**Kick-off: three-phase hybrid solar inverter, 6 kW**

Installers of home batteries ask us for one wall-hung unit that joins solar panels, a 48 V battery, the grid, a standby generator and the house's backed-up loads. We plan 20,000 a year.

**Electrical**
- 6 kW at 230/400 V, 50 Hz, held up to 45 °C ambient.
- Two panel strings, tracked separately, each up to 800 V open circuit and 13 A.
- Battery 40 to 60 V, 100 A continuous both ways, safely separated from grid and panels.
- When the grid fails, the backed-up loads stay fed. Several units must be able to share one load.
- Safety to IEC 62109.

**Connections**
- Panels: 4 mm plug contacts to IEC 62852.
- Battery: two 50 mm² cables with M8 lugs, M32 glands.
- Grid, generator, loads: 6 mm² conductors, M25 glands. Signals: M20 glands.
- Our plug-in data logger: nine-pin, two M3 screws at 57 mm, 125 mm long with its antenna.

**Place and handling**
- Outdoors on masonry, from -25 °C, electronics sealed to IP65.
- Wall space 520 mm wide, 900 mm high and 320 mm deep, over everything that sticks out, logger included.
- At most 38 kg. Two people hang it; if one slips, the other's hand-hold must take the full weight.
- The installer reaches all terminals while the converter's live parts stay guarded.
- Anything that wears in the outside air can be changed on the wall without opening the sealed space.

**Cost**
Aim for 750 euros ex works. Spend tooling money where 20,000 a year repays it, but avoid very large single tools.

**Means**
We assemble and test circuit boards, and have our own press and sheet-metal shop. Regular suppliers cast, forge, machine, mould plastics and rubber, extrude, wind coils, sinter, coat, print prototypes and make cable sets.

The designer's answer:

I start with the currents. 6000 W / (3 x 230 V) is 8.7 A a phase; I allow 13 A for unbalanced loads. The battery must give 100 A, but 6 kW at 50 V takes 120 A, so I size its path for 120 A. At 95% efficiency the unit loses about 300 W. I estimate 200 W in transistors and transformers, 65 W in chokes and 35 W in the rest. All of it must leave a sealed box.

**Getting 300 W out of a sealed box**

A finned sink closes a window in the housing's back, so the transistors sit on the sink itself and no housing wall lies in the heat path. It has 26 fins, 77 mm high and 308 long: 26 x 2 x 0.077 x 0.308 = 1.23 m². Without fans, at about 4 W/m²K, 200 W raises it 41 K, to 86 °C on a 45 °C day. I want it under 85 °C, and dust would make it worse. Fins grown to the full 320 mm depth bring the rise to about 28 K, but add 2 kg and leave the chokes in slow, warm air. With forced air at about 15 W/m²K the rise is 11 K. I take three 80 mm fans below the sink. At an estimated 150 m³/h the air warms by only 6 K.

The seven power chokes could stand inside. The housing has about 0.6 m² of front and side wall, which sheds some 3.6 W/K. 35 W then warms the inside by 10 K, but 100 W by 28 K, which shortens capacitor life. So the chokes are potted in a finned box of their own, outside the seal and above the sink in the same air. Their leads enter through grommets. A fourth fan stirs the air inside.

**Housing and stacking**

The housing is a tub of 2 mm aluminium 5052: a bent band welded between a back and a front flange. Tub and covers weigh about 4.7 kg. In 1.5 mm steel they would weigh 10.3 kg and take the unit from 33.8 to 39.4 kg, over the limit. A die-cast tub would need just the very large tool that the brief warns against.

The seven boards above the wiring bay, without the display's, cover 217,000 mm². Side by side, three-quarters packed and at the widest housing the space allows, they need about 615 mm of height. With the wiring bay and the logger that passes 900 mm. I stack them instead: power and battery boards 12 mm off the sink, an aluminium carrier with four boards in front, and beside those the output board, raised on 30 mm spacers over a ribbon's window. The transformers set the carrier's pillars: core 59.8, pad 4 and clamp 1.5 make 65.3 mm above the sink, and 70 mm pillars on the tub's back leave 8.7 mm behind the carrier.

The lower 195 mm is the wiring bay, with its own cover on eight screws. The upper cover has twelve and stays on. A clear polycarbonate partition keeps hands from the boards above; it has 9 mm slots for the wires and one wider notch for the battery bars. Both covers squeeze 5 mm foam to 3.5 mm, 30%, against the collars of closed blind nuts.

**Separating the battery**

A MOSFET bridge drives two ETD 59 transformers at 50 kHz, with four turns against sixteen, primaries in parallel and secondaries in series. Flux at 60 V is 60 / (4 x 50,000 x 4 x 365 mm²) = 0.21 T. One such core would need twice the primary copper and 32 secondary turns; the coil would grow to about 59 mm across in a 44.7 mm window. A buck-boost stage takes up the battery's swing and joins a split bus of 750 V.

I use 40 discrete TO-247 transistors and diodes on one sink rather than power modules, for the cost aim. The sixteen on the battery side lie on 0.3 mm silicone strips. The 24 on the bus each get a 2.5 mm alumina plate in a 0.5 mm pocket, because the sink is earthed and a nicked strip would leave the bus 0.3 mm from it.

Battery bars are tinned copper, 20 x 3: 120 / 60 = 2 A/mm², and 2.2 in the 18 mm arms, with more for a few millimetres at the bolt holes. Two sets of relays in series part the grid, so the load port can run on. Three small flyback supplies, from battery, bus and grid, let the unit start from any of the three. An isolated link joins units that share a load.

**Hanging it**

33.8 kg is about 330 N. A steel hanger drops over a wall bracket held by four M8 injection anchors, and two rubber bumpers bear on the wall 394 mm lower. The brief says masonry, and wedge anchors are for concrete only. So each rod is set 85 mm deep in resin approved for brick and concrete, with a perforated sleeve where the brick is hollow. The resin has to cure before the bracket goes on. With the weight an estimated 110 mm in front of the bracket's shelf, the hook pulls with 330 x 110 / 394, near 90 N.

The folding handles are 8 mm stainless rod. If one takes everything, each leg carries 165 N at 25 mm from its post: 4.1 N m, or 82 MPa in the full rod. The drilled end inside the post has less section, but sees less of that moment. Each post can put 6.4 N m into the wall. A 40 mm strip of the 2 mm sheet alone would see 240 MPa, and it yields near 190. So a stainless plate inside, 40 x 3, joins each pair of posts; that moment puts 107 MPa into it, or 138 across a hole, and 304 yields near 205.

**Making 20,000 a year**

Most sheet parts are pierced and blanked in one stroke, then bent; this wants all holes in the flat. The covers are drawn, with R22 corners. The tub's band and the air duct's shroud are punched as strips and bent, and the band is welded. The sink is extruded 6063, which conducts better than a casting; its gaps are 11 mm wide for 77 mm of depth. Only its face is milled. The choke box is die-cast A380 with 3 mm walls and draft. Most plastic mouldings come from two-plate moulds, so they have draft and no undercuts; the coil bobbins need slides. Fans, isolator, relays, capacitors, glands, panel plugs, rail terminals, fuse and shunt are bought.

**Order of assembly**

Weld and coat the tub, then fit inner fan, sink, choke box, handles and glands. Screw down the transistors, clamp the transformers, and lower the two boards over the legs. The legs are soldered only after the boards are screwed down, so no joint is strained. Terminal plate, battery parts, carrier and upper boards follow, then isolator, air duct, fan tray, back cover and hanger. The covers close it. The wall bracket goes up first on site.

**Check against the brief**

- 6 kW at 45 °C: to be tested; losses and airflow are estimates.
- Panel inputs: plugs and isolator are rated 1000 V and at least 30 A; tracking to be tested.
- Battery 100 A: sized for 120 A; heating to be tested. Below about 53 V, with the losses counted, the battery alone cannot give 6 kW.
- Separation and IEC 62109: to be tested. The gate supplies' insulation rating must be checked against the data sheet.
- Backup and load sharing: to be tested. The pin order of the link's CAN drivers also needs checking.
- Connections: met, with the plugs, M8 studs, glands and logger socket asked for, and AC terminals for up to 10 mm².
- IP65 and -25 °C: to be tested.
- On masonry: not shown yet. Each anchor carries 330 / 4 = 83 N of weight, besides roughly 100 N of pull, since the hook sits 61 mm above the anchors and the bracket levers on its lower edge, 33 mm below them; both must be checked against the resin's approval for the weakest brick.
- Size: met, within 520 x 900 x 320 mm. 461 mm wide over knob and folded handles (500 with both handles raised), 784 high with the antenna, 284 deep with screw heads.
- Mass: met, 33.8 kg of the 38 allowed.
- One hand-hold: to be tested. The full rod's 82 MPa is under the steel's 205, but only at rest: the jerk of a slip has still to be worked out for rod, posts and plates. The rod's drilled ends are unproven, and so is the wall with its backing plates.
- Guarded terminals: to be tested with the test finger.
- Outside wear parts: met for the fans, whose tray drops out after one plug and four screws. Panel plugs, isolator, button and vent are changed from inside, and the film over the keys seals their openings, so changing it opens the unit too. That misses the brief: the plugs must move onto short cable tails, where new ones can be crimped on outside. The tails' length, their glands and the way of the thicker outdoor cable to the isolator have still to be worked out. Can the buyer accept opening the unit for the other four? The inner fan needs the upper cover and the output board off.
- Cost: not costed. Parts, labour and tools must be summed against the 750 euros before release. Discrete transistors, the sheet tub and single-stroke dies serve it.

Two weak spots remain. The supplies' clamp resistors run at an estimated 150 °C, so wires must keep clear. One could still slip against them and char, so more or larger resistors must share the heat until they stay below the wires' rated temperature; the supply board must find room, and their number, size and places have still to be worked out. Fuses on the boards are changed with their board.

To the buyer: the model that follows still lacks the cooler resistors and the plug tails. It can't be released before both are in, and the question on isolator, button, vent and key film is answered.

design.py (build123d, millimetres) builds the pieces and their assembly, and ends with product, the parts list, where each made piece names the folder of its shop programs. Its other words: bodies: what moves as one, the first standing still; joins: how the copies of a body hold; joints: a tree, each at 0 in the pose drawn; after: joints that move first; holds_by: the pair that keeps a setting, or hand, or load; order: each copy with the way it comes from, and how far; show: about six seconds of the product at work; stands: false if it is held, hung or bolted down; mounted: what a wall, door or bench holds; comes_out: pulls right out; yearly: how many are made in a year; spec: the ratings, loads, sizes and flows of such a product; drives: what moves each axis; tools: tool points with their payload; harnesses: wires and cables with their ends, holds and runs, cut to length. Part 1 of 6:

FILE: design.py
"""Three-phase hybrid solar inverter, 6 kW, for a 48 V battery.

x runs from the middle to the right, y from the covers' face to the wall, z up from the covers' lower edge.
Pieces that lie parallel to the covers are drawn as seen from the front, with their own z toward the viewer.
"""

import functools
import math

from build123d import *


LIFT = 125.5  # the covers' lower edge above the antenna's tip
SHEET = 2  # covers, tub, shroud, back cover, hanger, wall bracket and carrier
LIGHT_SHEET = 1.5  # fan tray, terminal plate and transformer clamps
PITCH = {3: 0.5, 4: 0.7, 5: 0.8, 6: 1, 8: 1.25}
CLEAR = {3: 3.4, 4: 4.5, 5: 5.5, 6: 6.6, 8: 9}
WIDE = {3: 4, 4: 5, 5: 6}  # clearance holes across bends and in long patterns
NUT = {3: (5.5, 2.4), 4: (7, 3.2), 5: (8, 4.7), 6: (10, 5.2), 8: (13, 6.8)}  # across flats, high
THIN_NUT = 4  # M8
NYLON_NUT = {4: 5, 5: 6.2, 8: 9.2}  # high with the collar
WASHER = {3: (3.2, 6, 0.5), 4: (4.3, 9, 0.8), 6: (6.4, 12, 1.6), 8: (8.4, 16, 1.6)}  # bore, outside, thick
SPRING_WASHER = {5: (5.3, 11, 1.2), 6: (6.4, 14, 1.5), 8: (8.4, 18, 2)}  # conical, DIN 6796, pressed flat
TOOTHED_WASHER = (6.4, 11, 0.7)  # M6, DIN 6798 A
BONDED_SEAL = {8: (8.7, 14, 1)}
CLINCH_HOLE, CLINCH_D = 5.4, 7.9  # self-clinching nut M4
STANDOFF_D = {3: 4.2, 4: 7.1}
STANDOFF_H = 10
PANEL_PLAY = 0.3  # of glands and other fittings in their holes
BOARD, POWER_BOARD, BOARD_CORNER = 1.6, 2, 2
LUG, HEAVY_LUG = 0.8, 1.5  # tongues of the ring lugs under screws and nuts

# Covers
WIDTH, HEIGHT, DEPTH, CORNER = 422, 658, 279, 22
RIM, COVER_EDGE = 18, 4
SEAM_Z, SEAM = 194.5, 1
UPPER_Z, LOWER_Z = SEAM_Z + SEAM / 2, SEAM_Z - SEAM / 2
SCREW_INSET = 16
SCREW_X = WIDTH / 2 - SCREW_INSET
UPPER_ROW, LOWER_ROW, CORNER_INSET = 204, 184, 19
UPPER_SCREWS = [(x, z) for z in (HEIGHT - SCREW_INSET, UPPER_ROW) for x in (-150, 0, 150)] + [(s * SCREW_X, z) for z in (584, 444, 269) for s in (-1, 1)]
LOWER_SCREWS = [(s * x, z) for x, z in ((SCREW_X, LOWER_ROW), (69, LOWER_ROW), (69, SCREW_INSET), (WIDTH / 2 - CORNER_INSET, CORNER_INSET)) for s in (-1, 1)]
COVER_STOP, FOAM = 3.5, 5  # the foam is squeezed by 30%
GASKET_W = 7
OPENING_INSET, OPENING_R = 13, 5  # from the screw rows
OPENING_W = 2 * (SCREW_X - OPENING_INSET)
UPPER_OPENING = (UPPER_ROW + OPENING_INSET, HEIGHT - SCREW_INSET - OPENING_INSET)
LOWER_OPENING = (SCREW_INSET + OPENING_INSET, LOWER_ROW - OPENING_INSET)

# Display
OVERLAY_D, OVERLAY_H, OVERLAY_T, OVERLAY_Z = 185, 160, 0.2, 357
SCREEN_W, SCREEN_H, SCREEN_Z = 80, 54, 376
LAMP_D, LAMP_PITCH, LAMP_Z = 5.5, 22.5, 412
LAMPS = [((k - 1.5) * LAMP_PITCH, LAMP_Z) for k in range(4)]
KEY, KEY_Z, KEY_PAD_T = 12.5, 323.5, 0.5
KEYS = {"escape": (-23, KEY_Z), "up": (0, KEY_Z + 13), "down": (0, KEY_Z - 13), "enter": (23, KEY_Z)}
SCREEN_R, KEY_R, COVER_PLAY, OVERLAY_PLAY = 1.5, 2, 0.6, 0.4  # corners of the openings, and their play
KEY_OPENING, KEY_SWITCH, KEY_PLUNGER, KEY_TRAVEL = 14, (12, 12, 3.5), 6.6, 0.3  # each plunger ends level with the cover's face, under the closed film
DISPLAY_Y = 14  # the board's parts side
PANE_T, TOUCH_GLASS, GEL_T, GEL_GAP = 1.5, (SCREEN_W - 5, SCREEN_H - 5), 1, 0.7  # the screen senses a finger through the pane and a clear gel pad
DISPLAY_POSTS = [(x, OVERLAY_Z + z) for x in (-54, 54) for z in (-46, 58)] + [(0, KEY_Z)]  # the last takes the push on the keys
DISPLAY_AREA = (-62, 62, 296, 424)  # x from, to, z from, to

# Tub
TUB_INSET = 3.5
TUB_W, TUB_H, TUB_R = WIDTH - 2 * TUB_INSET, HEIGHT - 2 * TUB_INSET, CORNER - TUB_INSET
SIDE_X, FLOOR_Z, ROOF_Z = TUB_W / 2, TUB_INSET, HEIGHT - TUB_INSET
FLANGE_Y = SHEET + COVER_STOP
BACK_Y = 162  # outside of the tub's back
INNER_Y = BACK_Y - SHEET

# Side fittings
HANDLE_Y, HANDLE_Z, HANDLE_SPAN = 108, 374, 100
HANDLE_ROD, HANDLE_REACH, HANDLE_BEND, HANDLE_TAIL, HANDLE_CHAMFER = 8, 30, 12, 3.5, 2
POST_D, POST_H, PIVOT_H, POST_SLOT, POST_THREAD, POST_STEM = 15, 12.5, 7.5, 8.6, 8, 16
POST_SEAT = BONDED_SEAL[POST_THREAD][2]  # each post stands on a sealing washer
PIVOT_OUT = POST_SEAT + PIVOT_H
PIN_D, PIN_L, PIN_EYE = 3, 14, 3.3
HANDLE_PLATE = (130, 40, 3)  # inside the wall, under the nuts of two posts
POST_Z = (HANDLE_Z - HANDLE_SPAN / 2, HANDLE_Z + HANDLE_SPAN / 2)
KNOB_Y, KNOB_Z, KNOB_GAP = 38, 234.5, 7
KNOB_D, KNOB_L, KNOB_H, KNOB_WALL, SPINDLE = 35, 42, 25, 2, 6
KNOB_SKIRT, KNOB_WING, KNOB_FOOT = 6, 15, 3  # the wing's ends overhang the foot
KNOB_CREST = [(KNOB_L / 2, KNOB_FOOT), (14.5, 21.5), (-2, 22.5), (-17, KNOB_H), (-20.5, 14), (-KNOB_L / 2, KNOB_FOOT)]
KNOB_HUB, KNOB_SOCKET, KNOB_SEAT = 13, 10, 12  # across the hub, depth of the square, and height of the screw's seat
ISOLATOR, FIRST_DECK, DECK_PITCH = 46, 28, 12
BUSH_D, BUSH_FLATS, BUSH_SEAL = 16, 14.5, 1  # two flats keep the isolator from turning in the wall
BUTTON_Y, BUTTON_Z, BUTTON_D, BUTTON_L, BUTTON_TRAVEL = 41, 321, 22, 34, 2  # 22 mm device, IEC 60947-5-1

# Bottom fittings. Glands to EN 62444, by thread: across flats, neck, and the heights of neck, cap hexagon and dome
GLAND = {32: (40, 35.5, 14.5, 33, 41.5), 25: (33, 29, 13.5, 29.5, 38.5), 20: (27, 24, 12.5, 28.5, 34.5)}
GLAND_SHOULDER, GLAND_THREAD, GLAND_PITCH = 7, 10, 1.5
GLANDS = {32: [(x, 62) for x in (-160, -105)], 20: [(x, 52) for x in (-60, -20, 20)], 25: [(x, 55) for x in (60, 110, 160)]}
LOCK_NUT = {32: (41, 7), 25: (32, 6), 22: (27, 4), 20: (26, 6), 16: (19, 3), 12: (17, 5)}  # across flats, high
SMALL_THREAD = 12  # PV plugs, vent and fan cable gland
PV_X, PV_PLUS_Y, PV_BODY = (-30, 10), 87, 18.8  # one string for each tracker
PV_MINUS_Y = PV_PLUS_Y + 35
VENT = (-160, 130)
EARTH_BOLT = (60, 130)
LOGGER = (125, 105)
LOGGER_W, LOGGER_T, LOGGER_H, LOGGER_EARS, LOGGER_EAR_T, LOGGER_SCREWS = 45.5, 28, 45, 67, 4.5, 57
SOCKET_T, SOCKET_THREAD, SOCKET_STEM, ANTENNA_L = 4, 20, 12, 80
SMA = 6.35  # the antenna's coupling, 1/4-36

# Air duct and hanging
SHROUD_Y, SHROUD_Z, SHROUD_FLANGE = 254, 168, 20
SHROUD_STUDS = [(s * 194.5, z) for s in (-1, 1) for z in (215, 410, 605)]
SHROUD_FLANGE_Z = (196, 624)
SHROUD_FOOT_Y = 172
SLOT_L, SLOT_W, SLOT_PITCH, SLOT_COUNT = 32, 5, (36.5, 9), (9, 8)
DUCT_Y = (BACK_Y + SHROUD_Y) / 2
EAR_Y, EAR_SCREW_Y = 222, 238
BACK_COVER_Z, BACK_COVER_SCREWS, RIB_W = (175, 545), (272, 392, 512), 34
HANGER_Z, HANGER_SCREWS = (548, 592), (558, 580)
WALL_GAP = 4  # hanger and ribs stand clear of the wall, which only the bracket and two bumpers touch
RIB_Y = DEPTH - WALL_GAP
BUMPER_D, BUMPER_HOLE, BUMPERS = 16, 6, [(s * (SIDE_X + (SHEET - RIB_W) / 2), BACK_COVER_Z[0] + 20) for s in (-1, 1)]
BRACKET_W, BRACKET_Z, BRACKET_STEP_Z, BRACKET_Y = 345, 495, 543, 257  # it fills the room between the back cover's ribs
SHELF_W, GUIDE_X, GUIDE_RISE, GUIDE_GAP = 316, 164, 28, WALL_GAP + SHEET + 0.5  # a guide at each end slopes down to the gap behind it
ANCHORS = [((k - 1.5) * 90, 528) for k in range(4)]
ANCHOR_L, ANCHOR_SLEEVE, ANCHOR_PROUD = 100, 16, 13  # M8; what lies beyond the depth is in the wall
LOCK_SCREWS, LOCK_SLOT, LOCK_COLLAR = [(x, (BRACKET_Y + RIB_Y) / 2) for x in (-140, 140)], (10, 5.5), 1.2  # M4, in collars drawn from the shelf
FAN, FAN_T, FAN_FLANGE, FAN_HOLES, FAN_X = 80, 25, 4, 71.5, (-120, 0, 120)
FAN_CORNERS = [(a * FAN_HOLES / 2, b * FAN_HOLES / 2) for a in (-1, 1) for b in (-1, 1)]
FAN_SCREWS = [(x + a, DUCT_Y + b) for x in FAN_X for a, b in FAN_CORNERS]
GUARD_HOLE, GUARD_PITCH = 9, 11.3  # hexagons across flats
TRAY_SCREWS = [(s * 194.5, y) for s in (-1, 1) for y in (184, 240)]
TRAY_L, TRAY_W, TRAY_LIP, TRAY_LIP_L = TUB_W - 4 * SHEET, SHROUD_Y - BACK_Y - 1, 12, 364
FAN_GLAND, FAN_SOCKET = (60, 236), (100, 100)  # in the tray, and below it in the tub's back
FAN_SOCKET_H, FAN_SOCKET_THREAD, FAN_GLAND_STEM = 14, 16, 8
LEAD_SEAL_D, LEAD_SEAL_H, LEAD_SEAL_Z = 17, 18, SHROUD_Z + LOCK_NUT[SMALL_THREAD][1]  # on the gland's nut
FAN_CABLE_D, FAN_BUNDLE_D, JACKET_END = 6.4, 5.6, 8  # the jacket ends so far up in the resin
DRIP_LOOP_Z = 35  # the fan cable's lowest point

# The fan that stirs the sealed chamber's air down over the power stages
INNER_FAN_Y, INNER_FAN_Z = 112, 635
FAN_BRACKET_W, FAN_BRACKET_H, FAN_THROAT = 120, 23, 76
FAN_BRACKET_STUDS = [(s * 52, INNER_FAN_Z - 15) for s in (-1, 1)]

# Heat sink
SEAL, SEAL_GAP = 3, 2  # closed-cell foam, squeezed by a third
LIMITER = {4: (4.3, 7, SEAL_GAP), 5: (5.3, 8, SEAL_GAP)}  # sleeves in the gaskets' holes, through which the screws clamp
SINK_Y, SINK_Z = BACK_Y + SEAL_GAP, 367
SINK_W, SINK_L, SINK_BASE, SINK_H = 364, 308, 12, 89
FIN_ROOT, FIN_TIP, FIN_R, FIN_PITCH, FINS = 3, 2.4, 1, 14, 26
WINDOW_W, WINDOW_H, WINDOW_R = 330, 272, 5
SINK_SIDE_HOLES = [(s * 174, SINK_Z + (k - 2.5) * 58) for k in range(6) for s in (-1, 1)]
SINK_HOLES = SINK_SIDE_HOLES + [(x, z) for x in (-105, -35, 35, 105) for z in (SINK_SIDE_HOLES[0][1], SINK_SIDE_HOLES[-1][1])]
CARRIER_PILLARS = [hole for k, hole in enumerate(SINK_SIDE_HOLES) if k // 2 in (1, 3, 5)]
SINK_SCREWS = [hole for hole in SINK_HOLES if hole not in CARRIER_PILLARS]
SINK_TAP, SINK_DRILL = 9.4, 10.4

# Choke box
BOX_Z, BOX_L, BOX_W, BOX_D, BOX_WALL, BOX_DRAFT = 590, 320, 76, 79, 3, 1.5  # inside, at the mouth
BOX_BILGE, BOX_END_R = 28, 5
BOX_FLANGE_L, BOX_FLANGE_W, BOX_FLANGE_T = 348, 112, 4
BOX_STUDS = [(x, BOX_Z + s * 49) for x in (-150, -60, 60, 150) for s in (-1, 1)]
BOX_FINS, BOX_FIN_PITCH, BOX_FIN_ROOT, BOX_FIN_W, BOX_FIN_H = 14, 20, 5, 90, 85
CHOKE_CORE, CHOKE_BUILD = (62, 32.6, 25), (4, 6, 5)  # outside, bore, high; the winding's build outside, inside and on each face
STAGES, CHOKE_PITCH = ("PV1", "PV2", "BB", "BAL", "L1", "L2", "L3"), 44  # two PV boosts, buck-boost, neutral balancer, three phases
CHOKE_X = [(k - 3) * CHOKE_PITCH for k in range(len(STAGES))]
LINER_L, LINER_H, LINER_T, LINER_RIB_H, CHOKE_PLAY = 308, 55, 1.5, 20, 0.6
LINER_RIB, LINER_PLAY, RESIN_FILM = 1.2, 0.2, 0.1
CHOKE_DEPTH = BOX_D - LINER_T - RESIN_FILM - CHOKE_CORE[0] / 2 - CHOKE_BUILD[0]
POTTING_LEVEL, WINDING_GAP = 10, 3  # under the mouth; between a winding's start and finish
LEAD_ANGLE, RING_WIRE, RING_EDGE = 135, 2.2, 1.5
GROMMET_HOLE = 20

# Converters
LOWER_BOARD_Y = BACK_Y - STANDOFF_H  # underside of the power and battery boards
POWER_AREA, BATTERY_AREA = (-168, 168, 375, 580), (-168, 62, 227, 372)
DEVICE_PITCH, DEVICE_T, DEVICE_LEGS, ACCESS_D = 26, 5, 19, 7.5  # TO-247; its legs rise 19 from its screw
BATTERY_X, BATTERY_Z, BUS_Z = -56, 297, 441
MOSFETS = [(BATTERY_X + (k - 3.5) * DEVICE_PITCH, BATTERY_Z + z, turn) for z, turn in ((-54, 0), (54, 180)) for k in range(8)]
DC_ROW = [((k - 5.5) * DEVICE_PITCH, BUS_Z - 50, 0) for k in range(12)]  # PV boosts, buck-boost with balancer, and battery rectifier, four each
AC_ROW = [((k - 5.5) * DEVICE_PITCH, BUS_Z + 50, 180) for k in range(12)]  # three legs of four
BOOST_DIODES = [DC_ROW[1], DC_ROW[3]]
SIC_MOSFETS, IGBTS = [place for place in DC_ROW[:8] if place not in BOOST_DIODES], DC_ROW[8:] + AC_ROW
BUS_DEVICES = DC_ROW + AC_ROW
DEVICES = MOSFETS + BUS_DEVICES
STRIP_L, STRIP_W, STRIP_T, STRIP_SHIFT = 4 * DEVICE_PITCH - 0.5, 32, 0.3, 6
STRIPS = [(x + 1.5 * DEVICE_PITCH, z, turn) for x, z, turn in MOSFETS[::4]]
CERAMIC_W, CERAMIC_T, CERAMIC_R, CERAMIC_HOLE = 24, 2.5, 4, 4.5  # under each device on the bus, with paste on both faces
POCKET_DEPTH, POCKET_PLAY = 0.5, 0.25  # a pocket in the sink locates each plate
POCKET, CERAMIC_RISE = (CERAMIC_W + 2 * POCKET_PLAY, STRIP_W + 2 * POCKET_PLAY, CERAMIC_R + POCKET_PLAY), CERAMIC_T - POCKET_DEPTH
RELIEF_D, RELIEF_DEPTH = 10, 3  # round their screws in the sink, which gives 6.6 of creepage from the live tab
SCREW_SLEEVE = (3.1, 3.5, DEVICE_T + CERAMIC_RISE + RELIEF_DEPTH - 0.2)
POWER_SPACERS = [(x, BUS_Z + z) for x in (-158, 0, 158) for z in (-23, 23)]
POWER_STANDOFFS = [(k * CHOKE_PITCH, 573) for k in (-3.5, -1.5, 0.5, 1.5, 3.5)]
BATTERY_SPACERS = [(BATTERY_X + x, BATTERY_Z + z) for x in (-102, 0, 82) for z in (-22, 22)]
BUS_CAPACITORS = [((k - 3.5) * 39, BUS_Z) for k in range(8)]
FILM_CAPACITORS = [(x, 537) for x in CHOKE_X]
CAN_STEP, CAN_ROWS = 10, (BATTERY_Z - 8.25, BATTERY_Z + 8.25)
BATTERY_CAPACITORS = [(BATTERY_X + (k - 7.5) * CAN_STEP, CAN_ROWS[k % 2]) for k in range(16)]  # 3.7 A of ripple each
BUS_CAN, BATTERY_CAN, FILM_CASE = (35, 50), (18, 40), (32, 20, 35)
BOARD_POST, BOARD_POST_H = 12, 12
LEAD_POST, LEAD_POST_H, LEAD_POST_T, LEAD_NUT = 9, 12, 1, 3  # screw terminal M4 for a ring lug
CUP_W, CUP_BACK, CUP_REACH, CUP_H, CUP_WALL, CUP_FLOOR = 12.4, 6, 10, 18, 1.2, 0.8  # round each, to part it from the next and stop its lug turning
CUP_SLOT = (1.5, LEAD_POST_T + 0.3)
PLUS_Z, MINUS_Z, BAR_POST_X = BATTERY_Z + 25.5, BATTERY_Z - 25.5, (-108, -4)
ARM_W, ARM_OFFSET = 18, 28  # the bars' arms, on both sides of the capacitors
BAR_POSTS = [(x, z) for z in (PLUS_Z, MINUS_Z) for x in BAR_POST_X]
BRIDGE_POSTS = [(42, BATTERY_Z + (k - 1.5) * 15) for k in range(4)]
LEAD_Z = 557
UP, UP_LEFT, DOWN, TO_RIGHT, UP_RIGHT = 0, 45, 180, 270, 315  # a post's turn, by the way that its lug leaves
POWER_POSTS = {  # by net
    **{f"{stage}_{end}": (x + s * CHOKE_PITCH / 6, LEAD_Z, UP) for stage, x in zip(STAGES, CHOKE_X) for end, s in (("SW", -1), ("CHOKE", 1))},
    **{net: ((k - 3.5) * CHOKE_PITCH, LEAD_Z, UP) for k, net in enumerate(("PV1-", "PV1+", "PV2+", "PV2-", "N", "L1", "L2", "L3"))},
    "SEC_A": (78, 422, DOWN),
    "SEC_B": (117, 422, DOWN),
}
THERMISTOR = (120, 366)
POWER_HEADER, BATTERY_HEADER = (92, 507.5), (27, 365.5)  # of the ribbons to the control board
FILM_T, BACK_FILM_AREA = 0.5, (-172, 172, 518, 568)
TRANSFORMERS = [(113, BATTERY_Z + z) for z in (-33, 33)]
ETD_W, ETD_HALF, ETD_LEG, ETD_WINDOW, ETD_WINDOW_H = ETD_59 = 59.8, 31, 21.65, 44.7, 22.2  # IEC 63093-6
BOBBIN_BORE, BOBBIN_TUBE, BOBBIN_FLANGE, BOBBIN_L, BOBBIN_CHEEK = BOBBIN = 22.4, 24.8, 43.2, 43.6, 1.2
SPOOL_ROOT = 0.4
LEAD_NOTCH, LEAD_NOTCH_FLOOR = 18, 12.8  # in the cheeks, where the leads leave
PRIMARY_D, BARRIER_D, SECONDARY_D = 32.6, 33.4, 42.8  # one layer of litz 3.8 thick, the barrier, two layers of 2.3
SPLICE_REACH = 30  # the secondaries' leads keep their triple insulation so far beyond the windings, to the crimp that joins them
PAD_L, PAD_T, PAD_GAP = 60, 6, 4  # the pad takes up the core's 1.3 of tolerance, and presses it onto thermal paste on the sink
CLAMP_W, CLAMP_SPAN, CLAMP_L, CLAMP_HOLES = 19, 2 * ETD_HALF + 0.6, 98, 86
CLAMP_TAB_L, CLAMP_TAB_H, CLAMP_TAB_SPAN = 40, 11.5, ETD_LEG + 0.6
CLAMP_SCREWS = [(x + s * CLAMP_HOLES / 2, z) for x, z in TRANSFORMERS for s in (-1, 1)]
TANK, TANK_CASE, TANK_FOOT = (122, 160), (57, 35, 38), 2  # the capacitor that resonates with the transformers' 8 uH of leakage
TANK_STUDS, TANK_TERMINALS = ([(TANK[0] + s * pitch / 2, TANK[1]) for s in (-1, 1)] for pitch in (72, 32))
TANK_TERMINAL_H, TANK_TAP = TANK_CASE[2] + 3, 8
HOOD_T, HOOD_W, HOOD_H, HOOD_LIP, HOOD_LIP_L = 1, 30, 55, 20, 50  # the finger guard over its terminals

# Carrier and upper boards
PILLAR = 70
PLATE_Y = INNER_Y - PILLAR  # back of the carrier and of the terminal plate
PLATE_FACE_Y, CARRIER_FACE_Y, UPPER_BOARD_Y = PLATE_Y - LIGHT_SHEET, PLATE_Y - SHEET, PLATE_Y - STANDOFF_H
PLATE_W, PLATE_LIP, CARRIER_Z = 360, 11, (222, 598)
RELAY_AREA, PV_AREA, CONTROL_AREA, SUPPLY_AREA = (-46, 166, 228, 408), (-160, -54, 270, 408), (-8, 166, 416, 524), (-166, -16, 416, 592)
CARRIER_FILM_AREA = (-168, 168, 226, 594)
TOP_PILLARS = [(s * 174, 572) for s in (-1, 1)]
CARRIER_WINDOWS, FILM_LIP = [(50, 134, 530, 566), (8, 46, 403, 421)], 1.5  # the ribbons pass here; the film covers the edges
CARRIER_TIES = [(s * (PLATE_W / 2 - 6), z) for s, heights in ((-1, (245, 355, 455, 542)), (1, (245, 455))) for z in heights]  # a cable tie goes through each and round the edge
TOP_TIES = [(x, CARRIER_Z[1] - 12) for x in (-110, 110)]
FACE_TIES = [(-56, 245), (-50, 310), (-50, 378), (-12, 465), (-12, 570), (32, 565)]  # on its face, each through two holes
TIE_PAIR = [(s * 4.5, 0) for s in (-1, 1)]
TRIM_L, TRIM_WALL, TRIM_SLOT, TRIM_GRIP = 40, 1.2, 1.3, 3  # on cut edges that wires pass
HOLE_INSET = 7
AC_LINES, AC_PORTS = ("L1", "L2", "L3", "N"), ("GRID", "GEN", "LOAD")
RELAY_CASE, RELAY_PITCH, RELAY_ROWS = (16, 30.5, 23.5), 22, (279, 326)
RELAY_COLUMNS = {f"{port}_{line}": x + k * RELAY_PITCH for port, x in zip(AC_PORTS, (-26, 74)) for k, line in enumerate(AC_LINES)}
BOND_RELAY = (62, RELAY_ROWS[1])  # joins the load's neutral to earth while the grid is off
BOND_X = BOND_RELAY[0] - 4  # its earth wire runs down between the grid's relays and the generator's
RELAYS = [(x, z) for net, x in RELAY_COLUMNS.items() for z in RELAY_ROWS[:2 if "GRID" in net else 1]] + [BOND_RELAY]  # two in series to the grid
FILTER_CORE, FILTER_BUILD, FILTER_CHOKES = (40, 24, 16), (3, 4, 3), [(98, 352), (-107, 352)]
FILTER_BASE_D, FILTER_WALL, FILTER_SEAT = 48, 1.5, 10  # the core's seat above the board
FILTER_RISE = (FILTER_CORE[1] / 2, 6)  # where a sector's start comes up to the bore, along and across its middle
FILTER_CROSSING = [(6, 8), (1, 0), (1, -20.5)]  # the right inner finish passes between the two inner starts
FILTER_SECTORS = ("Filter winding", "Crossed filter winding", "Right crossed winding", "Mirrored filter winding")  # by their leads, from the left
SEPARATOR_SPAN = FILTER_CORE[1] - 1.4  # a fired and coated bore is up to 1.1 under its size
OUTPUT_AREA, OUTPUT_RISE, LINE_Z = (-8, 166, 526, 622), 30, 586  # stands in front of the power ribbon
OUTPUT_HOLES = [(x, z) for z, between in ((OUTPUT_AREA[2] + HOLE_INSET, 42.5), (LINE_Z, 96)) for x in (OUTPUT_AREA[0] + HOLE_INSET, between, OUTPUT_AREA[1] - HOLE_INSET)]
OUTPUT_COLUMNS, OUTPUT_RELAYS = (28, 68, 124, 145), [(x, 548) for x in (14, 58, 94, 129)]  # these part the bridge from load, grid and generator
OUTPUT_POSTS = {
    **{line: (x, LINE_Z + 27.5, UP) for line, x in zip(AC_LINES, OUTPUT_COLUMNS)},
    **{f"OUT_{line}": (x + 15, z - 14, DOWN) for line, (x, z) in zip(AC_LINES, OUTPUT_RELAYS)},
}
LINE_CORE, LINE_BUILD, LINE_CHOKES = (33, 20, 22), (2.5, 4.5, 3.5), [(x, LINE_Z) for x in OUTPUT_COLUMNS[:3]]
LINE_PAD = (34, 41, 14)
AC_POSTS = {
    **{f"OUT_{line}": (x, 399, UP_RIGHT) for line, x in zip(AC_LINES, (0, 20, 40, 142))},
    **{net: (x + 5, 236, DOWN) for net, x in RELAY_COLUMNS.items()},
    **{f"LOAD_{line}": (146, 303 + 15 * k, TO_RIGHT) for k, line in enumerate(AC_LINES)},
    "PE": (BOND_X, BOND_RELAY[1] - 22.5, DOWN),
}
RELAY_HEADER = (143, 369)
CONTROL_HEADERS = {"Power": (POWER_HEADER[0], 505), "Battery": (BATTERY_HEADER[0], 429), "Relay": (RELAY_HEADER[0], 436)}
PV_LINES = {net: (FILTER_CHOKES[1][0] + (k - 1.5) * 18) for k, net in enumerate(("PV1-", "PV1+", "PV2+", "PV2-"))}
PV_POSTS = {f"{net}{side}": (x, z, turn) for side, z, turn in (("_IN", 280, DOWN), ("", 399, UP_LEFT)) for net, x in PV_LINES.items()}

# Transformers of the supply board
FLYBACKS = {"battery": (-76, 442), "bus": (-76, 486), "grid": (-76, 534)}
FLYBACK_W, FLYBACK_HALF, FLYBACK_LEG, FLYBACK_WINDOW, FLYBACK_WINDOW_H = ETD_34 = 34.2, 17.3, 10.8, 26.3, 12.1  # IEC 63093-6
FLYBACK_GAP = 0.9  # between the centre legs: 170 nH a turn squared
FORMER_BORE, FORMER_TUBE, FORMER_FLANGE, FORMER_L, FORMER_CHEEK = FORMER = 11.3, 13.4, 25.3, 23.6, 1.2
FORMER_RAIL_L, FORMER_RAIL_W, FORMER_RAIL_GAP = 23, 1.6, FLYBACK_LEG + 1.5  # the two rails that it stands on, astride the core
FORMER_TOOTH_W, FORMER_TOOTH_H, FORMER_STANDOFF = 3, 6, 4  # a tooth holds each pin, which is bare for 4 between it and the board, for the wire's wrap
FORMER_PIN_D, FORMER_PIN_L, FORMER_PIN_SEAT, FORMER_ROWS, FORMER_PITCH = 1, 12, 4.5, 24, 6
FORMER_PINS = [(s * FORMER_ROWS / 2, s * (k - 1.5) * FORMER_PITCH) for s in (-1, 1) for k in range(4)]  # 1 to 4 on the primary's side
FLYBACK_LAYERS = (FORMER_TUBE, 16.4, 17.2, 18, 24)  # under and over the primary, then over bias winding, barrier and secondary
FLYBACK_ROOM, MARGIN_W = FORMER_L - 2 * FORMER_CHEEK, 3.5  # margin tape on both sides of the barrier gives 7.4 of creepage round its edge

# Leads of the boards' large parts: the hole, and its places about the part
DEVICE_PAD = (2.9, 4.4)
DEVICE_LEADS = 2.1, [(-k * 5.45, DEVICE_LEGS) for k in (-1, 0, 1)]  # 0.4 of play, which solder still fills, as the board goes over the legs of devices that are screwed down
BUS_CAN_LEADS, BATTERY_CAN_LEADS = ((hole, [(0, s * pitch / 2) for s in (1, -1)]) for hole, pitch in ((2, 10), (1.2, 7.5)))
FILM_LEADS = 1.2, [(s * 27.5 / 2, 0) for s in (-1, 1)]
LEAD_POST_LEADS = 1.8, [(a * 3, b * (LEAD_POST - LEAD_POST_T) / 2) for a in (-1, 1) for b in (-1, 1)]
BOARD_POST_LEADS = 2, [(a * 4.4, b * 4.4) for a in (-1, 0, 1) for b in (-1, 0, 1)]
FILTER_LEADS = 2.5, [(x, s * z) for x, z in ((-17, 13), (-6, 20.5), (6, 20.5), (17, 13)) for s in (-1, 1)]  # start and finish of each sector
LINE_LEADS = 2.5, [(0, s * (LINE_CORE[0] / 2 + 1.25)) for s in (-1, 1)]
COIL_LEADS, CONTACT_LEADS = (1.8, [(-6, -12), (-6, 10)]), (2, [(6, s * 13.8) for s in (-1, 1)])  # of a relay
FORMER_LEADS = 1.3, FORMER_PINS
LAMP_LEADS = 0.9, [(s * 2.54 / 2, 0) for s in (-1, 1)]
KEY_LEADS = 1.3, [(a * 12.5 / 2, b * 5 / 2) for a in (-1, 1) for b in (-1, 1)]
SCREEN_LEADS = 1, [(-SCREEN_W / 2, (5 - k) * 2.54) for k in range(11)] + [(SCREEN_W / 2, s * 3.5 * 2.54) for s in (-1, 1)]  # signals, and the frame's two legs
LEAD_L, LEAD_PLAY = 3.2, 0.4

# Wiring bay
TERMINAL_PLATE_Z = (44, 168)
BAY_PILLARS = [(x, z) for x in (-130, 27, 170) for z in (55, 156)]
INTERFACE_AREA = (-80, 18, 72, 162)
LINK_X, FAN_LINK_X, LOGGER_LINK_X = -54, -27, -4  # of the plugs along its upper edge
JACKS, JACK_PEGS = [(x, 86) for x in (-58.5, -41)], (3.2, [(s * 11.43 / 2, -7.62) for s in (-1, 1)])  # RJ45, IEC 60603-7
PARALLEL_AREA, PARALLEL_RISE = (-80, -21, 98, 150), 20  # stands in front of the interface board
PARALLEL_POSTS = [(x, z) for x in (-73, -28) for z in (105, 130)]
PARALLEL_JACKS = [(x, 112) for x in (-59, -42)]
POLE_X, BLOCK_X = (-152, -108), -130  # plus, minus
LUG_Z, FUSE_Z, FUSE_PITCH = 76, 102, 50.8  # strip fuse 50.8 on M8 studs
STUD_Z = (LUG_Z, FUSE_Z, FUSE_Z + FUSE_PITCH)
BLOCK_W, BLOCK_L, BLOCK_H, BLOCK_WALL, BLOCK_BARRIER, BLOCK_Z = 88, 107, 16, 3, 28, 114.5
BLOCK_SCREWS, BARRIER_PITCH = [(BLOCK_X, z) for z in (88, 134)], 15
BLOCK_Y = PLATE_FACE_Y - BLOCK_H
LID_W, LID_WALL, LID_DRAFT = 96, 2, 3  # the clear cover over studs, fuse and shunt
LID_SCREWS = [(BLOCK_X, BLOCK_Z + s * 41) for s in (-1, 1)]
CABLE_NOTCH, BAR_NOTCH = (30, 26), (82, 11)  # wide, and high above the block; the first passes a sleeved M8 lug of 50 mm2, DIN 46235
INSERT_D, INSERT_L = 4, 6  # heat-set, M3
LINK_Y = BLOCK_Y - THIN_NUT  # links and bars lie on the nuts that lock the studs, so that no joint is clamped through plastic
BAR_W, BAR_T, BAR_END, BAR_STEP_Z = 20, 3, 11, 192
BAR_Y = LOWER_BOARD_Y - POWER_BOARD - BOARD_POST_H  # where the bars lie on the board's posts
FUSE_TAB, SHUNT_T = 1.5, 3
SHUNT, SHUNT_ELEMENT = (POLE_X[1], FUSE_Z + FUSE_PITCH / 2), (18, 2)  # the manganin's length and thickness
SHUNT_TAPS = [(SHUNT[0], SHUNT[1] + s * 12) for s in (-1, 1)]
RAIL_X, RAIL_Z, RAIL_L, RAIL_H = 104, 120, 150, 7.5  # hat rail 35 x 7.5, IEC 60715
RAIL_SCREWS = [(RAIL_X + x, RAIL_Z) for x in (-62.5, 62.5)]
TERMINAL_W, TERMINAL_L, TERMINAL_H, TERMINAL_MOUTH, END_STOP_W = 10.2, 47.5, 40, 18, 6
MOUTH_Y = PLATE_FACE_Y - RAIL_H - TERMINAL_MOUTH
PORT_PITCH = 4 * TERMINAL_W + END_STOP_W
TERMINAL_X = [RAIL_X + port * PORT_PITCH + (k - 1.5) * TERMINAL_W for port in (-1, 0, 1) for k in range(4)]  # grid, generator, load
END_STOP_X = [RAIL_X + (k - 1.5) * PORT_PITCH for k in range(4)]
EARTH_BAR_X, EARTH_BAR_Z, EARTH_BAR = 98, 62, (112, 12, 10)
EARTH_BAR_SCREWS = [(EARTH_BAR_X + x, EARTH_BAR_Z) for x in (-49, 49)]
EARTH_WAYS = [(EARTH_BAR_X + (k - 2) * 17, EARTH_BAR_Z) for k in range(5)]
EARTH_BAR_Y = PLATE_FACE_Y - EARTH_BAR[2]
NEUTRAL_WAY, BOND_WAY = WIRED_WAYS = EARTH_WAYS[0], EARTH_WAYS[2]  # to the neutral's earthing relay and to the tub; the others take the three AC cables
BOND_STUDS, CARRIER_STUD = [(145, 36.5), (-50, 160)], (-76, 245)  # in the tub's back for the bar's wire and the carrier's, and in the carrier
LIP_TRIM_X = (PV_X[0] - 3, PV_X[1], NEUTRAL_WAY[0], BOND_WAY[0] + 12), (BAY_PILLARS[3][0],)  # on the lower lip and on the upper

# The partition that keeps a hand in the wiring bay from the boards above it
PARTITION_T, PARTITION_Z, PARTITION_GAP = 2, LOWER_OPENING[1] - 1.5, 9  # the gap is that of its slots too
PARTITION_Y = PLATE_FACE_Y - PARTITION_GAP  # its rear edge
PARTITION_SCREWS, FOOT_W, FOOT_L = [(-168, 53), (END_STOP_X[1], PARTITION_Z - 12), (168, 75)], 14, 19  # on its left cheek, roof and right cheek
PORT_SLOTS, PORT_SLOT_L = [(RAIL_X + port * PORT_PITCH, MOUTH_Y) for port in (-1, 0, 1)], 42
PARTITION_NOTCHES = [  # x, width, and the y to which each reaches
    (BLOCK_X, BAR_NOTCH[0], BLOCK_Y - BAR_NOTCH[1]),
    (LINK_X, PARTITION_GAP, 30),
    *[(x, PARTITION_GAP, 50) for x in (FAN_LINK_X, LOGGER_LINK_X)],
]
NOTCH_R = 4

STAND = (Align.CENTER, Align.CENTER, Align.MIN)
HANG = (Align.CENTER, Align.CENTER, Align.MAX)


def middle(area):
    return (area[0] + area[1]) / 2, (area[2] + area[3]) / 2


def sides(area):
    return area[1] - area[0], area[3] - area[2]


def about(origin, places):
    return [(place[0] - origin[0], place[1] - origin[1]) for place in places]


def turned(a, b, turn=0):
    cos, sin = math.cos(math.radians(turn)), math.sin(math.radians(turn))
    return round(a * cos - b * sin, 6), round(a * sin + b * cos, 6)


def around(origins, places):
    """The places about each origin, whose third number may turn it."""
    return [(x + a, z + b) for x, z, *turn in origins for a, b in (turned(*place, *turn) for place in places)]


def lead_holes(leads, origins):
    return leads[0], around(origins, leads[1])


def board_holes(area, columns=2, rows=2):
    across, up = (side - 2 * HOLE_INSET for side in sides(area))
    return [(area[0] + HOLE_INSET + j * across / (columns - 1), area[2] + HOLE_INSET + k * up / (rows - 1)) for j in range(columns) for k in range(rows)]


RELAY_HOLES = board_holes(RELAY_AREA, 3) + [(BOND_X, RELAY_ROWS[0] + 9.5)]
PV_HOLES, CONTROL_HOLES, INTERFACE_HOLES = board_holes(PV_AREA), board_holes(CONTROL_AREA, 3), board_holes(INTERFACE_AREA)
SUPPLY_HOLES = board_holes(SUPPLY_AREA, rows=3)
UPPER_BOARD_HOLES = RELAY_HOLES + PV_HOLES + CONTROL_HOLES + SUPPLY_HOLES
CARRIER_STANDOFFS = UPPER_BOARD_HOLES + OUTPUT_HOLES
FACE_TIE_HOLES = TOP_TIES + around(FACE_TIES, TIE_PAIR)
FLYBACK_PINS = around(FLYBACKS.values(), FORMER_PINS)
PLATE_NUTS = BLOCK_SCREWS + RAIL_SCREWS + EARTH_BAR_SCREWS + PARTITION_SCREWS
PLATE_STANDOFFS = INTERFACE_HOLES + PARALLEL_POSTS
BATTERY_STUDS = [(x, z) for x in POLE_X for z in STUD_Z]
GUARD_HOLES = [
    (u, v)
    for row in range(-4, 5)
    for column in range(-5, 5)
    if math.hypot(u := (column + row % 2 / 2) * GUARD_PITCH, v := row * GUARD_PITCH * math.cos(math.radians(30))) < (FAN - GUARD_HOLE) / 2
]
FLOOR_HOLES = [
    *[(x, y, thread + PANEL_PLAY) for thread, places in GLANDS.items() for x, y in places],
    *[(x, y, SMALL_THREAD + PANEL_PLAY) for x in PV_X for y in (PV_PLUS_Y, PV_MINUS_Y)],
    (*VENT, SMALL_THREAD + PANEL_PLAY),
    (*LOGGER, SOCKET_THREAD + PANEL_PLAY),
    (*EARTH_BOLT, 6),
]


# Shapes that several pieces share


def folded(plane, line, thickness):
    """The section of a sheet whose middle follows the line, bent with an inside radius of one thickness."""
    with BuildSketch(plane) as section:
        with BuildLine():
            FilletPolyline(*line, radius=1.5 * thickness)
        trace(line_width=thickness)
    return section.sketch


def hexagon(flats, height):
    """A hexagon with turned corners, standing on z = 0."""
    corner = flats / math.sqrt(3)
    with BuildPart() as prism:
        with BuildSketch():
            RegularPolygon(corner, 6)
        extrude(amount=height)
        with BuildSketch(Plane.XZ):
            edge, drop = 0.51 * flats, 0.05 * flats
            Polygon((0, 0), (edge, 0), (corner + 0.1, drop), (corner + 0.1, height - drop), (edge, height), (0, height), align=None)
        revolve(axis=Axis.Z, mode=Mode.INTERSECT)
    return prism.part


def ring(outside, bore, height, align=STAND):
    with BuildPart() as tube:
        Cylinder(outside / 2, height, align=align)
        Hole(bore / 2)
    return tube.part


def level(part, z):
    """The largest flat face at that height."""
    return part.faces().filter_by(Plane.XY).filter_by_position(Axis.Z, z - 0.01, z + 0.01).sort_by(SortBy.AREA)[-1]


def roots(part, z):
    """The edges at which bosses and ribs rise from that face."""
    return level(part, z).inner_wires().edges()


def shank(d, length):
    with BuildPart() as rod:
        Cylinder(d / 2, length, align=HANG)
        chamfer(rod.edges().sort_by(Axis.Z)[0], min(0.12 * d, 0.6))
    return rod.part


def blind_thread(d, tapped, drilled):
    """The room that drill and tap leave under z = 0."""
    core = (d - PITCH[d]) / 2
    with BuildPart() as room:
        with BuildSketch(Plane.XZ):
            Polygon((0, 0), (0, -drilled - core * math.tan(math.radians(20))), (core, -drilled), (core, -tapped), (d / 2, -tapped), (d / 2, 0), align=None)
        revolve(axis=Axis.Z)
    return room.part


def pan(height, inset, depth):
    """A cover's form, inset under its skin and mirrored about its open edge."""
    with BuildPart() as form:
        with BuildSketch(Plane.XY.offset(-inset)):
            RectangleRounded(WIDTH - 2 * inset, 2 * (height - inset), CORNER - inset)
        extrude(amount=-depth)
        fillet(form.edges().group_by(Axis.Z)[-1], COVER_EDGE - inset)
    return form.part


def display_openings(origin_z, play):
    with BuildSketch() as openings:
        with Locations((0, SCREEN_Z - origin_z)):
            RectangleRounded(SCREEN_W + play, SCREEN_H + play, SCREEN_R)
        with Locations(*about((0, origin_z), LAMPS)):
            Circle((LAMP_D + play) / 2)
    return openings.sketch


# Covers and display


def make_upper_cover():
    with BuildPart() as cover:
        add(pan(HEIGHT - UPPER_Z, 0, RIM))
        add(pan(HEIGHT - UPPER_Z, SHEET, RIM), mode=Mode.SUBTRACT)
        split(bisect_by=Plane.XZ, keep=Keep.BOTTOM)
        with Locations(*about((0, UPPER_Z), UPPER_SCREWS)):
            Hole(WIDE[5] / 2)
        extrude(display_openings(UPPER_Z, COVER_PLAY), amount=-SHEET, mode=Mode.SUBTRACT)
        with BuildSketch(), Locations(*about((0, UPPER_Z), KEYS.values())):
            RectangleRounded(KEY_OPENING, KEY_OPENING, KEY_R)
        extrude(amount=-SHEET, mode=Mode.SUBTRACT)
        with Locations(*about((0, UPPER_Z), DISPLAY_POSTS)):
            Hole(STANDOFF_D[3] / 2)
    return cover.part


def make_wiring_cover():
    with BuildPart() as cover:
        add(pan(LOWER_Z, 0, RIM))
        add(pan(LOWER_Z, SHEET, RIM), mode=Mode.SUBTRACT)
        split(bisect_by=Plane.XZ, keep=Keep.TOP)
        with Locations(*about((0, LOWER_Z), LOWER_SCREWS)):
            Hole(WIDE[5] / 2)
    return cover.part


def gasket_edges(opening):
    """Width, height and corner radius, outside and inside."""
    return [(OPENING_W + 2 * grown, opening[1] - opening[0] + 2 * grown, OPENING_R + grown) for grown in (1 + GASKET_W, 1)]


def cover_gasket(opening):
    with BuildPart() as gasket:
        with BuildSketch():
            outside, inside = gasket_edges(opening)
            RectangleRounded(*outside)
            RectangleRounded(*inside, mode=Mode.SUBTRACT)
        extrude(amount=-FOAM)
    return gasket.part


def make_upper_gasket():
    return cover_gasket(UPPER_OPENING)


def make_wiring_gasket():
    return cover_gasket(LOWER_OPENING)


def make_key_pad():
    with BuildPart() as pad:
        with BuildSketch():
            RectangleRounded(KEY, KEY, KEY_R)
        extrude(amount=KEY_PAD_T)
    return pad.part


def make_overlay():
    """Bonded to the cover all round each key, whose opening it seals; a finger presses the switch through it."""
    with BuildPart() as overlay:
        with BuildSketch():
            Circle(OVERLAY_D / 2)
            with Locations((0, OVERLAY_D / 2)):
                Rectangle(2 * OVERLAY_D, 2 * OVERLAY_H, mode=Mode.INTERSECT)
            add(display_openings(OVERLAY_Z, OVERLAY_PLAY), mode=Mode.SUBTRACT)
        extrude(amount=OVERLAY_T)
    return overlay.part


def make_window():
    """A clear moulding bonded behind the cover; its pane and four lenses come up flush with the cover's face."""
    wall, border = PANE_T, 7
    low, high = KEYS["up"][1] + (KEY_OPENING + 1) / 2 - SCREEN_Z, LAMP_Z - SCREEN_Z + border
    with BuildPart() as window:
        with BuildSketch(Plane.XY.offset(-wall)):
            with Locations((0, (low + high) / 2)):
                RectangleRounded(SCREEN_W + 2 * border, high - low, 3)
        extrude(amount=wall, taper=2)
        with BuildSketch():
            RectangleRounded(SCREEN_W, SCREEN_H, SCREEN_R)
            with Locations(*about((0, SCREEN_Z), LAMPS)):
                Circle(LAMP_D / 2)
        extrude(amount=SHEET, taper=2)
        fillet(roots(window.part, 0), COVER_PLAY / 2)
        with BuildSketch(Plane.XY.offset(-wall)):
            RectangleRounded(SCREEN_W - 2 * wall, SCREEN_H - 2 * wall, 0.8)
            with Locations(*about((0, SCREEN_Z), LAMPS)):
                Circle(LAMP_D / 2 - wall)
        extrude(amount=SHEET, taper=2, mode=Mode.SUBTRACT)
        fillet(window.edges(Select.LAST).group_by(Axis.Z)[-1], 0.5)
    return window.part


def make_screen():
    """Its touch glass stands in the window's recess."""
    with BuildPart() as screen:
        Box(SCREEN_W + 5, SCREEN_H + 5, 10, align=STAND)
        Box(*TOUCH_GLASS, DISPLAY_Y - PANE_T - GEL_GAP, align=STAND)
        add(solder_pins(*SCREEN_LEADS))
    return screen.part


def make_touch_pad():
    with BuildPart() as pad:
        with BuildSketch():
            RectangleRounded(*TOUCH_GLASS, SCREEN_R)
        extrude(amount=GEL_T)
    return pad.part


def make_lamp():
    with BuildPart() as lamp:
        Cylinder(2.5, 8.6, align=STAND)
        fillet(lamp.edges().sort_by(Axis.Z)[-1], 2.3)
        Cylinder(2.9, 1, align=STAND)
        add(solder_pins(*LAMP_LEADS))
    return lamp.part


def make_key_switch():
    with BuildPart() as switch:
        Box(*KEY_SWITCH, align=STAND)
        with Locations((0, 0, KEY_SWITCH[2])):
            Hole(KEY_PLUNGER / 2 + 0.05, KEY_SWITCH[2] - 1 + KEY_TRAVEL)
        with Locations((0, 0, 0.5)):
            add(solder_pins(*KEY_LEADS))
    return switch.part


def make_key():
    with BuildPart() as key:
        Cylinder(KEY_PLUNGER / 2, DISPLAY_Y - 1, align=HANG)
        fillet(key.edges().group_by(Axis.Z)[-1], 0.8)
    return key.part


# Tub: wall, back and flange are TIG welded along the outside corners and ground flush


def make_tub_wall():
    with BuildPart() as wall:
        with BuildSketch(Plane.XZ.offset(-INNER_Y)):
            with Locations((0, HEIGHT / 2)):
                RectangleRounded(TUB_W, TUB_H, TUB_R)
                RectangleRounded(TUB_W - 2 * SHEET, TUB_H - 2 * SHEET, TUB_R - SHEET, mode=Mode.SUBTRACT)
        extrude(amount=INNER_Y - FLANGE_Y - SHEET)
        with BuildSketch(Plane.XY.offset(FLOOR_Z)):
            for x, y, d in FLOOR_HOLES:
                with Locations((x, y)):
                    Circle(d / 2)
        extrude(amount=SHEET, mode=Mode.SUBTRACT)
        with BuildSketch(Plane.YZ):
            with Locations(*[(HANDLE_Y, z) for z in POST_Z]):
                Circle((POST_THREAD + PANEL_PLAY) / 2)
        extrude(amount=SIDE_X, both=True, mode=Mode.SUBTRACT)
        with BuildSketch(Plane.YZ):
            with Locations((KNOB_Y, KNOB_Z)):
                Circle((BUSH_D + PANEL_PLAY) / 2)
                Rectangle(BUSH_FLATS + PANEL_PLAY, 2 * BUSH_D, mode=Mode.INTERSECT)
            with Locations((BUTTON_Y, BUTTON_Z)):
                Circle((BUTTON_D + PANEL_PLAY) / 2)
        extrude(amount=-SIDE_X, mode=Mode.SUBTRACT)
    return wall.part

BACK_HOLES = {
    WIDE[4]: SINK_HOLES,
    STANDOFF_D[4]: POWER_STANDOFFS,
    GROMMET_HOLE: [(x, BOX_Z) for x in CHOKE_X],
    FAN_SOCKET_THREAD + PANEL_PLAY: [FAN_SOCKET],
}
SHORT_STUDS = BAY_PILLARS + TOP_PILLARS + FAN_BRACKET_STUDS
BACK_STUDS = {5: SHROUD_STUDS + BOX_STUDS + BOND_STUDS, 4: SHORT_STUDS + TANK_STUDS}


def make_tub_back():
    with BuildPart() as back:
        with BuildSketch():
            with Locations((0, HEIGHT / 2)):
                RectangleRounded(TUB_W, TUB_H, TUB_R)
            with Locations((0, SINK_Z)):
                RectangleRounded(WINDOW_W, WINDOW_H, WINDOW_R, mode=Mode.SUBTRACT)
            for d, places in [*BACK_HOLES.items(), *BACK_STUDS.items()]:
                with Locations(*places):
                    Circle(d / 2, mode=Mode.SUBTRACT)
        extrude(amount=SHEET)
    return back.part


BLIND_NUT_D = 7


def make_tub_flange():
    with BuildPart() as flange:
        with BuildSketch():
            with Locations((0, HEIGHT / 2)):
                RectangleRounded(TUB_W, TUB_H, TUB_R)
            for low, high in (UPPER_OPENING, LOWER_OPENING):
                with Locations((0, (low + high) / 2)):
                    RectangleRounded(OPENING_W, high - low, OPENING_R, mode=Mode.SUBTRACT)
            with Locations(*UPPER_SCREWS, *LOWER_SCREWS):
                Circle(BLIND_NUT_D / 2, mode=Mode.SUBTRACT)
        extrude(amount=SHEET)
    return flange.part


def make_blind_nut():
    """Closed at its inner end; the collar is the cover's hard stop, and earths it on a bare seat."""
    with BuildPart() as nut:
        Cylinder(4.5, COVER_STOP, align=STAND)
        Cylinder(BLIND_NUT_D / 2, 10, align=HANG)
        with Locations((0, 0, COVER_STOP)):
            Hole(2.5, 12)
    return nut.part


# Handles, isolator and button


def make_handle():
    """Pivots about its y axis; the grip lies toward +x."""
    half = HANDLE_SPAN / 2
    with BuildPart() as handle:
        with BuildLine() as path:
            FilletPolyline((-HANDLE_TAIL, -half), (HANDLE_REACH, -half), (HANDLE_REACH, half), (-HANDLE_TAIL, half), radius=HANDLE_BEND)
        with BuildSketch(Plane.YZ.offset(-HANDLE_TAIL)):
            with Locations((-half, 0)):
                Circle(HANDLE_ROD / 2)
        sweep(path=path.wire())
        chamfer(handle.edges().group_by(Axis.X)[0], HANDLE_CHAMFER)
        Cylinder(PIN_EYE / 2, 2 * HANDLE_SPAN, rotation=(90, 0, 0), mode=Mode.SUBTRACT)
    return handle.part


def make_handle_post():
    """The slot's floor stops the folded handle, its round end the raised one."""
    with BuildPart() as post:
        Cylinder(POST_D / 2, POST_H, align=STAND)
        chamfer(post.edges().sort_by(Axis.Z)[-1], 1)
        add(shank(POST_THREAD, POST_STEM))
        with BuildSketch(Plane.XY.offset(PIVOT_H - POST_SLOT / 2)):
            with Locations((POST_D / 2, 0)):
                SlotCenterToCenter(POST_D, POST_SLOT)
        extrude(amount=POST_H, mode=Mode.SUBTRACT)
        with Locations((0, 0, PIVOT_H)):
            Cylinder(PIN_D / 2, 2 * POST_D, rotation=(90, 0, 0), mode=Mode.SUBTRACT)
    return post.part


def make_handle_pin():
    """Coiled spring pin, ISO 8750: 3.15 to 3.35 across before it is driven in."""
    with BuildPart() as pin:
        Cylinder(PIN_D / 2, PIN_L)
        chamfer(pin.edges().filter_by(GeomType.CIRCLE), 0.3)
        Hole(0.95)
    return pin.part


def make_handle_plate():
    """Joins a handle's two posts, so that their moments don't bend the wall."""
    length, width, thickness = HANDLE_PLATE
    with BuildPart() as plate:
        with BuildSketch():
            RectangleRounded(length, width, 5)
            with GridLocations(HANDLE_SPAN, 0, 2, 1):
                Circle(CLEAR[POST_THREAD] / 2, mode=Mode.SUBTRACT)
        extrude(amount=thickness)
    return plate.part


def knob_wing(inset):
    """The wing's form, so far under its skin; its pointer is the high end, toward -x."""
    with BuildPart() as wing:
        with BuildSketch(Plane.XZ) as side:
            Polygon((-KNOB_L / 2, -KNOB_H), (KNOB_L / 2, -KNOB_H), *KNOB_CREST, align=None)
            if inset:
                offset(amount=-inset, kind=Kind.INTERSECTION)
            fillet(side.vertices().filter_by_position(Axis.Y, KNOB_SKIRT, KNOB_H), 1.5)
        extrude(amount=KNOB_WING, both=True)
        with BuildSketch():
            RectangleRounded(KNOB_L + 4 - 2 * inset, KNOB_WING - 2 * inset, 5 - inset)
        extrude(amount=KNOB_H, taper=4, mode=Mode.INTERSECT)
    return wing.part


def make_knob():
    """A hollow wing on a round skirt, with a web across its middle and a hub under it for the spindle's square."""
    with BuildPart() as pockets:
        add(knob_wing(KNOB_WALL))
        with BuildSketch():
            Rectangle(SPINDLE + 2 * KNOB_WALL, KNOB_D)
        extrude(amount=KNOB_H, taper=-1, mode=Mode.SUBTRACT)
    with BuildPart() as knob:
        add(knob_wing(0))
        split(bisect_by=Plane.XY.offset(KNOB_FOOT))
        with BuildSketch(Plane.XZ):
            Polygon((0, 0), (KNOB_D / 2 - 0.1, 0), (KNOB_D / 2, KNOB_FOOT), (KNOB_D / 2 - 0.1, KNOB_SKIRT), (0, KNOB_SKIRT), align=None)
        revolve(axis=Axis.Z)
        fillet(knob.edges().filter_by(Axis.X).filter_by_position(Axis.Z, KNOB_SKIRT - 0.1, KNOB_SKIRT + 0.1), 1)
        Cone(KNOB_D / 2 - KNOB_WALL, KNOB_D / 2 - KNOB_WALL - 0.2, KNOB_SKIRT - KNOB_WALL, align=STAND, mode=Mode.SUBTRACT)
        fillet(knob.edges(Select.LAST).sort_by(Axis.Z)[-1], 0.8)
        with Locations((0, 0, KNOB_SKIRT - KNOB_WALL)):
            Cone(KNOB_HUB / 2 - 0.1, KNOB_HUB / 2, KNOB_SKIRT - KNOB_WALL - 0.5, align=HANG)
        fillet(roots(knob.part, KNOB_SKIRT - KNOB_WALL), 0.5)
        add(pockets.part, mode=Mode.SUBTRACT)
        with BuildSketch():
            Rectangle(SPINDLE + 0.3, SPINDLE + 0.3)
        extrude(amount=KNOB_SOCKET, taper=0.6, mode=Mode.SUBTRACT)
        Hole(CLEAR[3] / 2)
        with Locations((0, 0, KNOB_SEAT)):
            Cone(3.3, 3.6, KNOB_H - KNOB_SEAT, align=STAND, mode=Mode.SUBTRACT)
    return knob.part
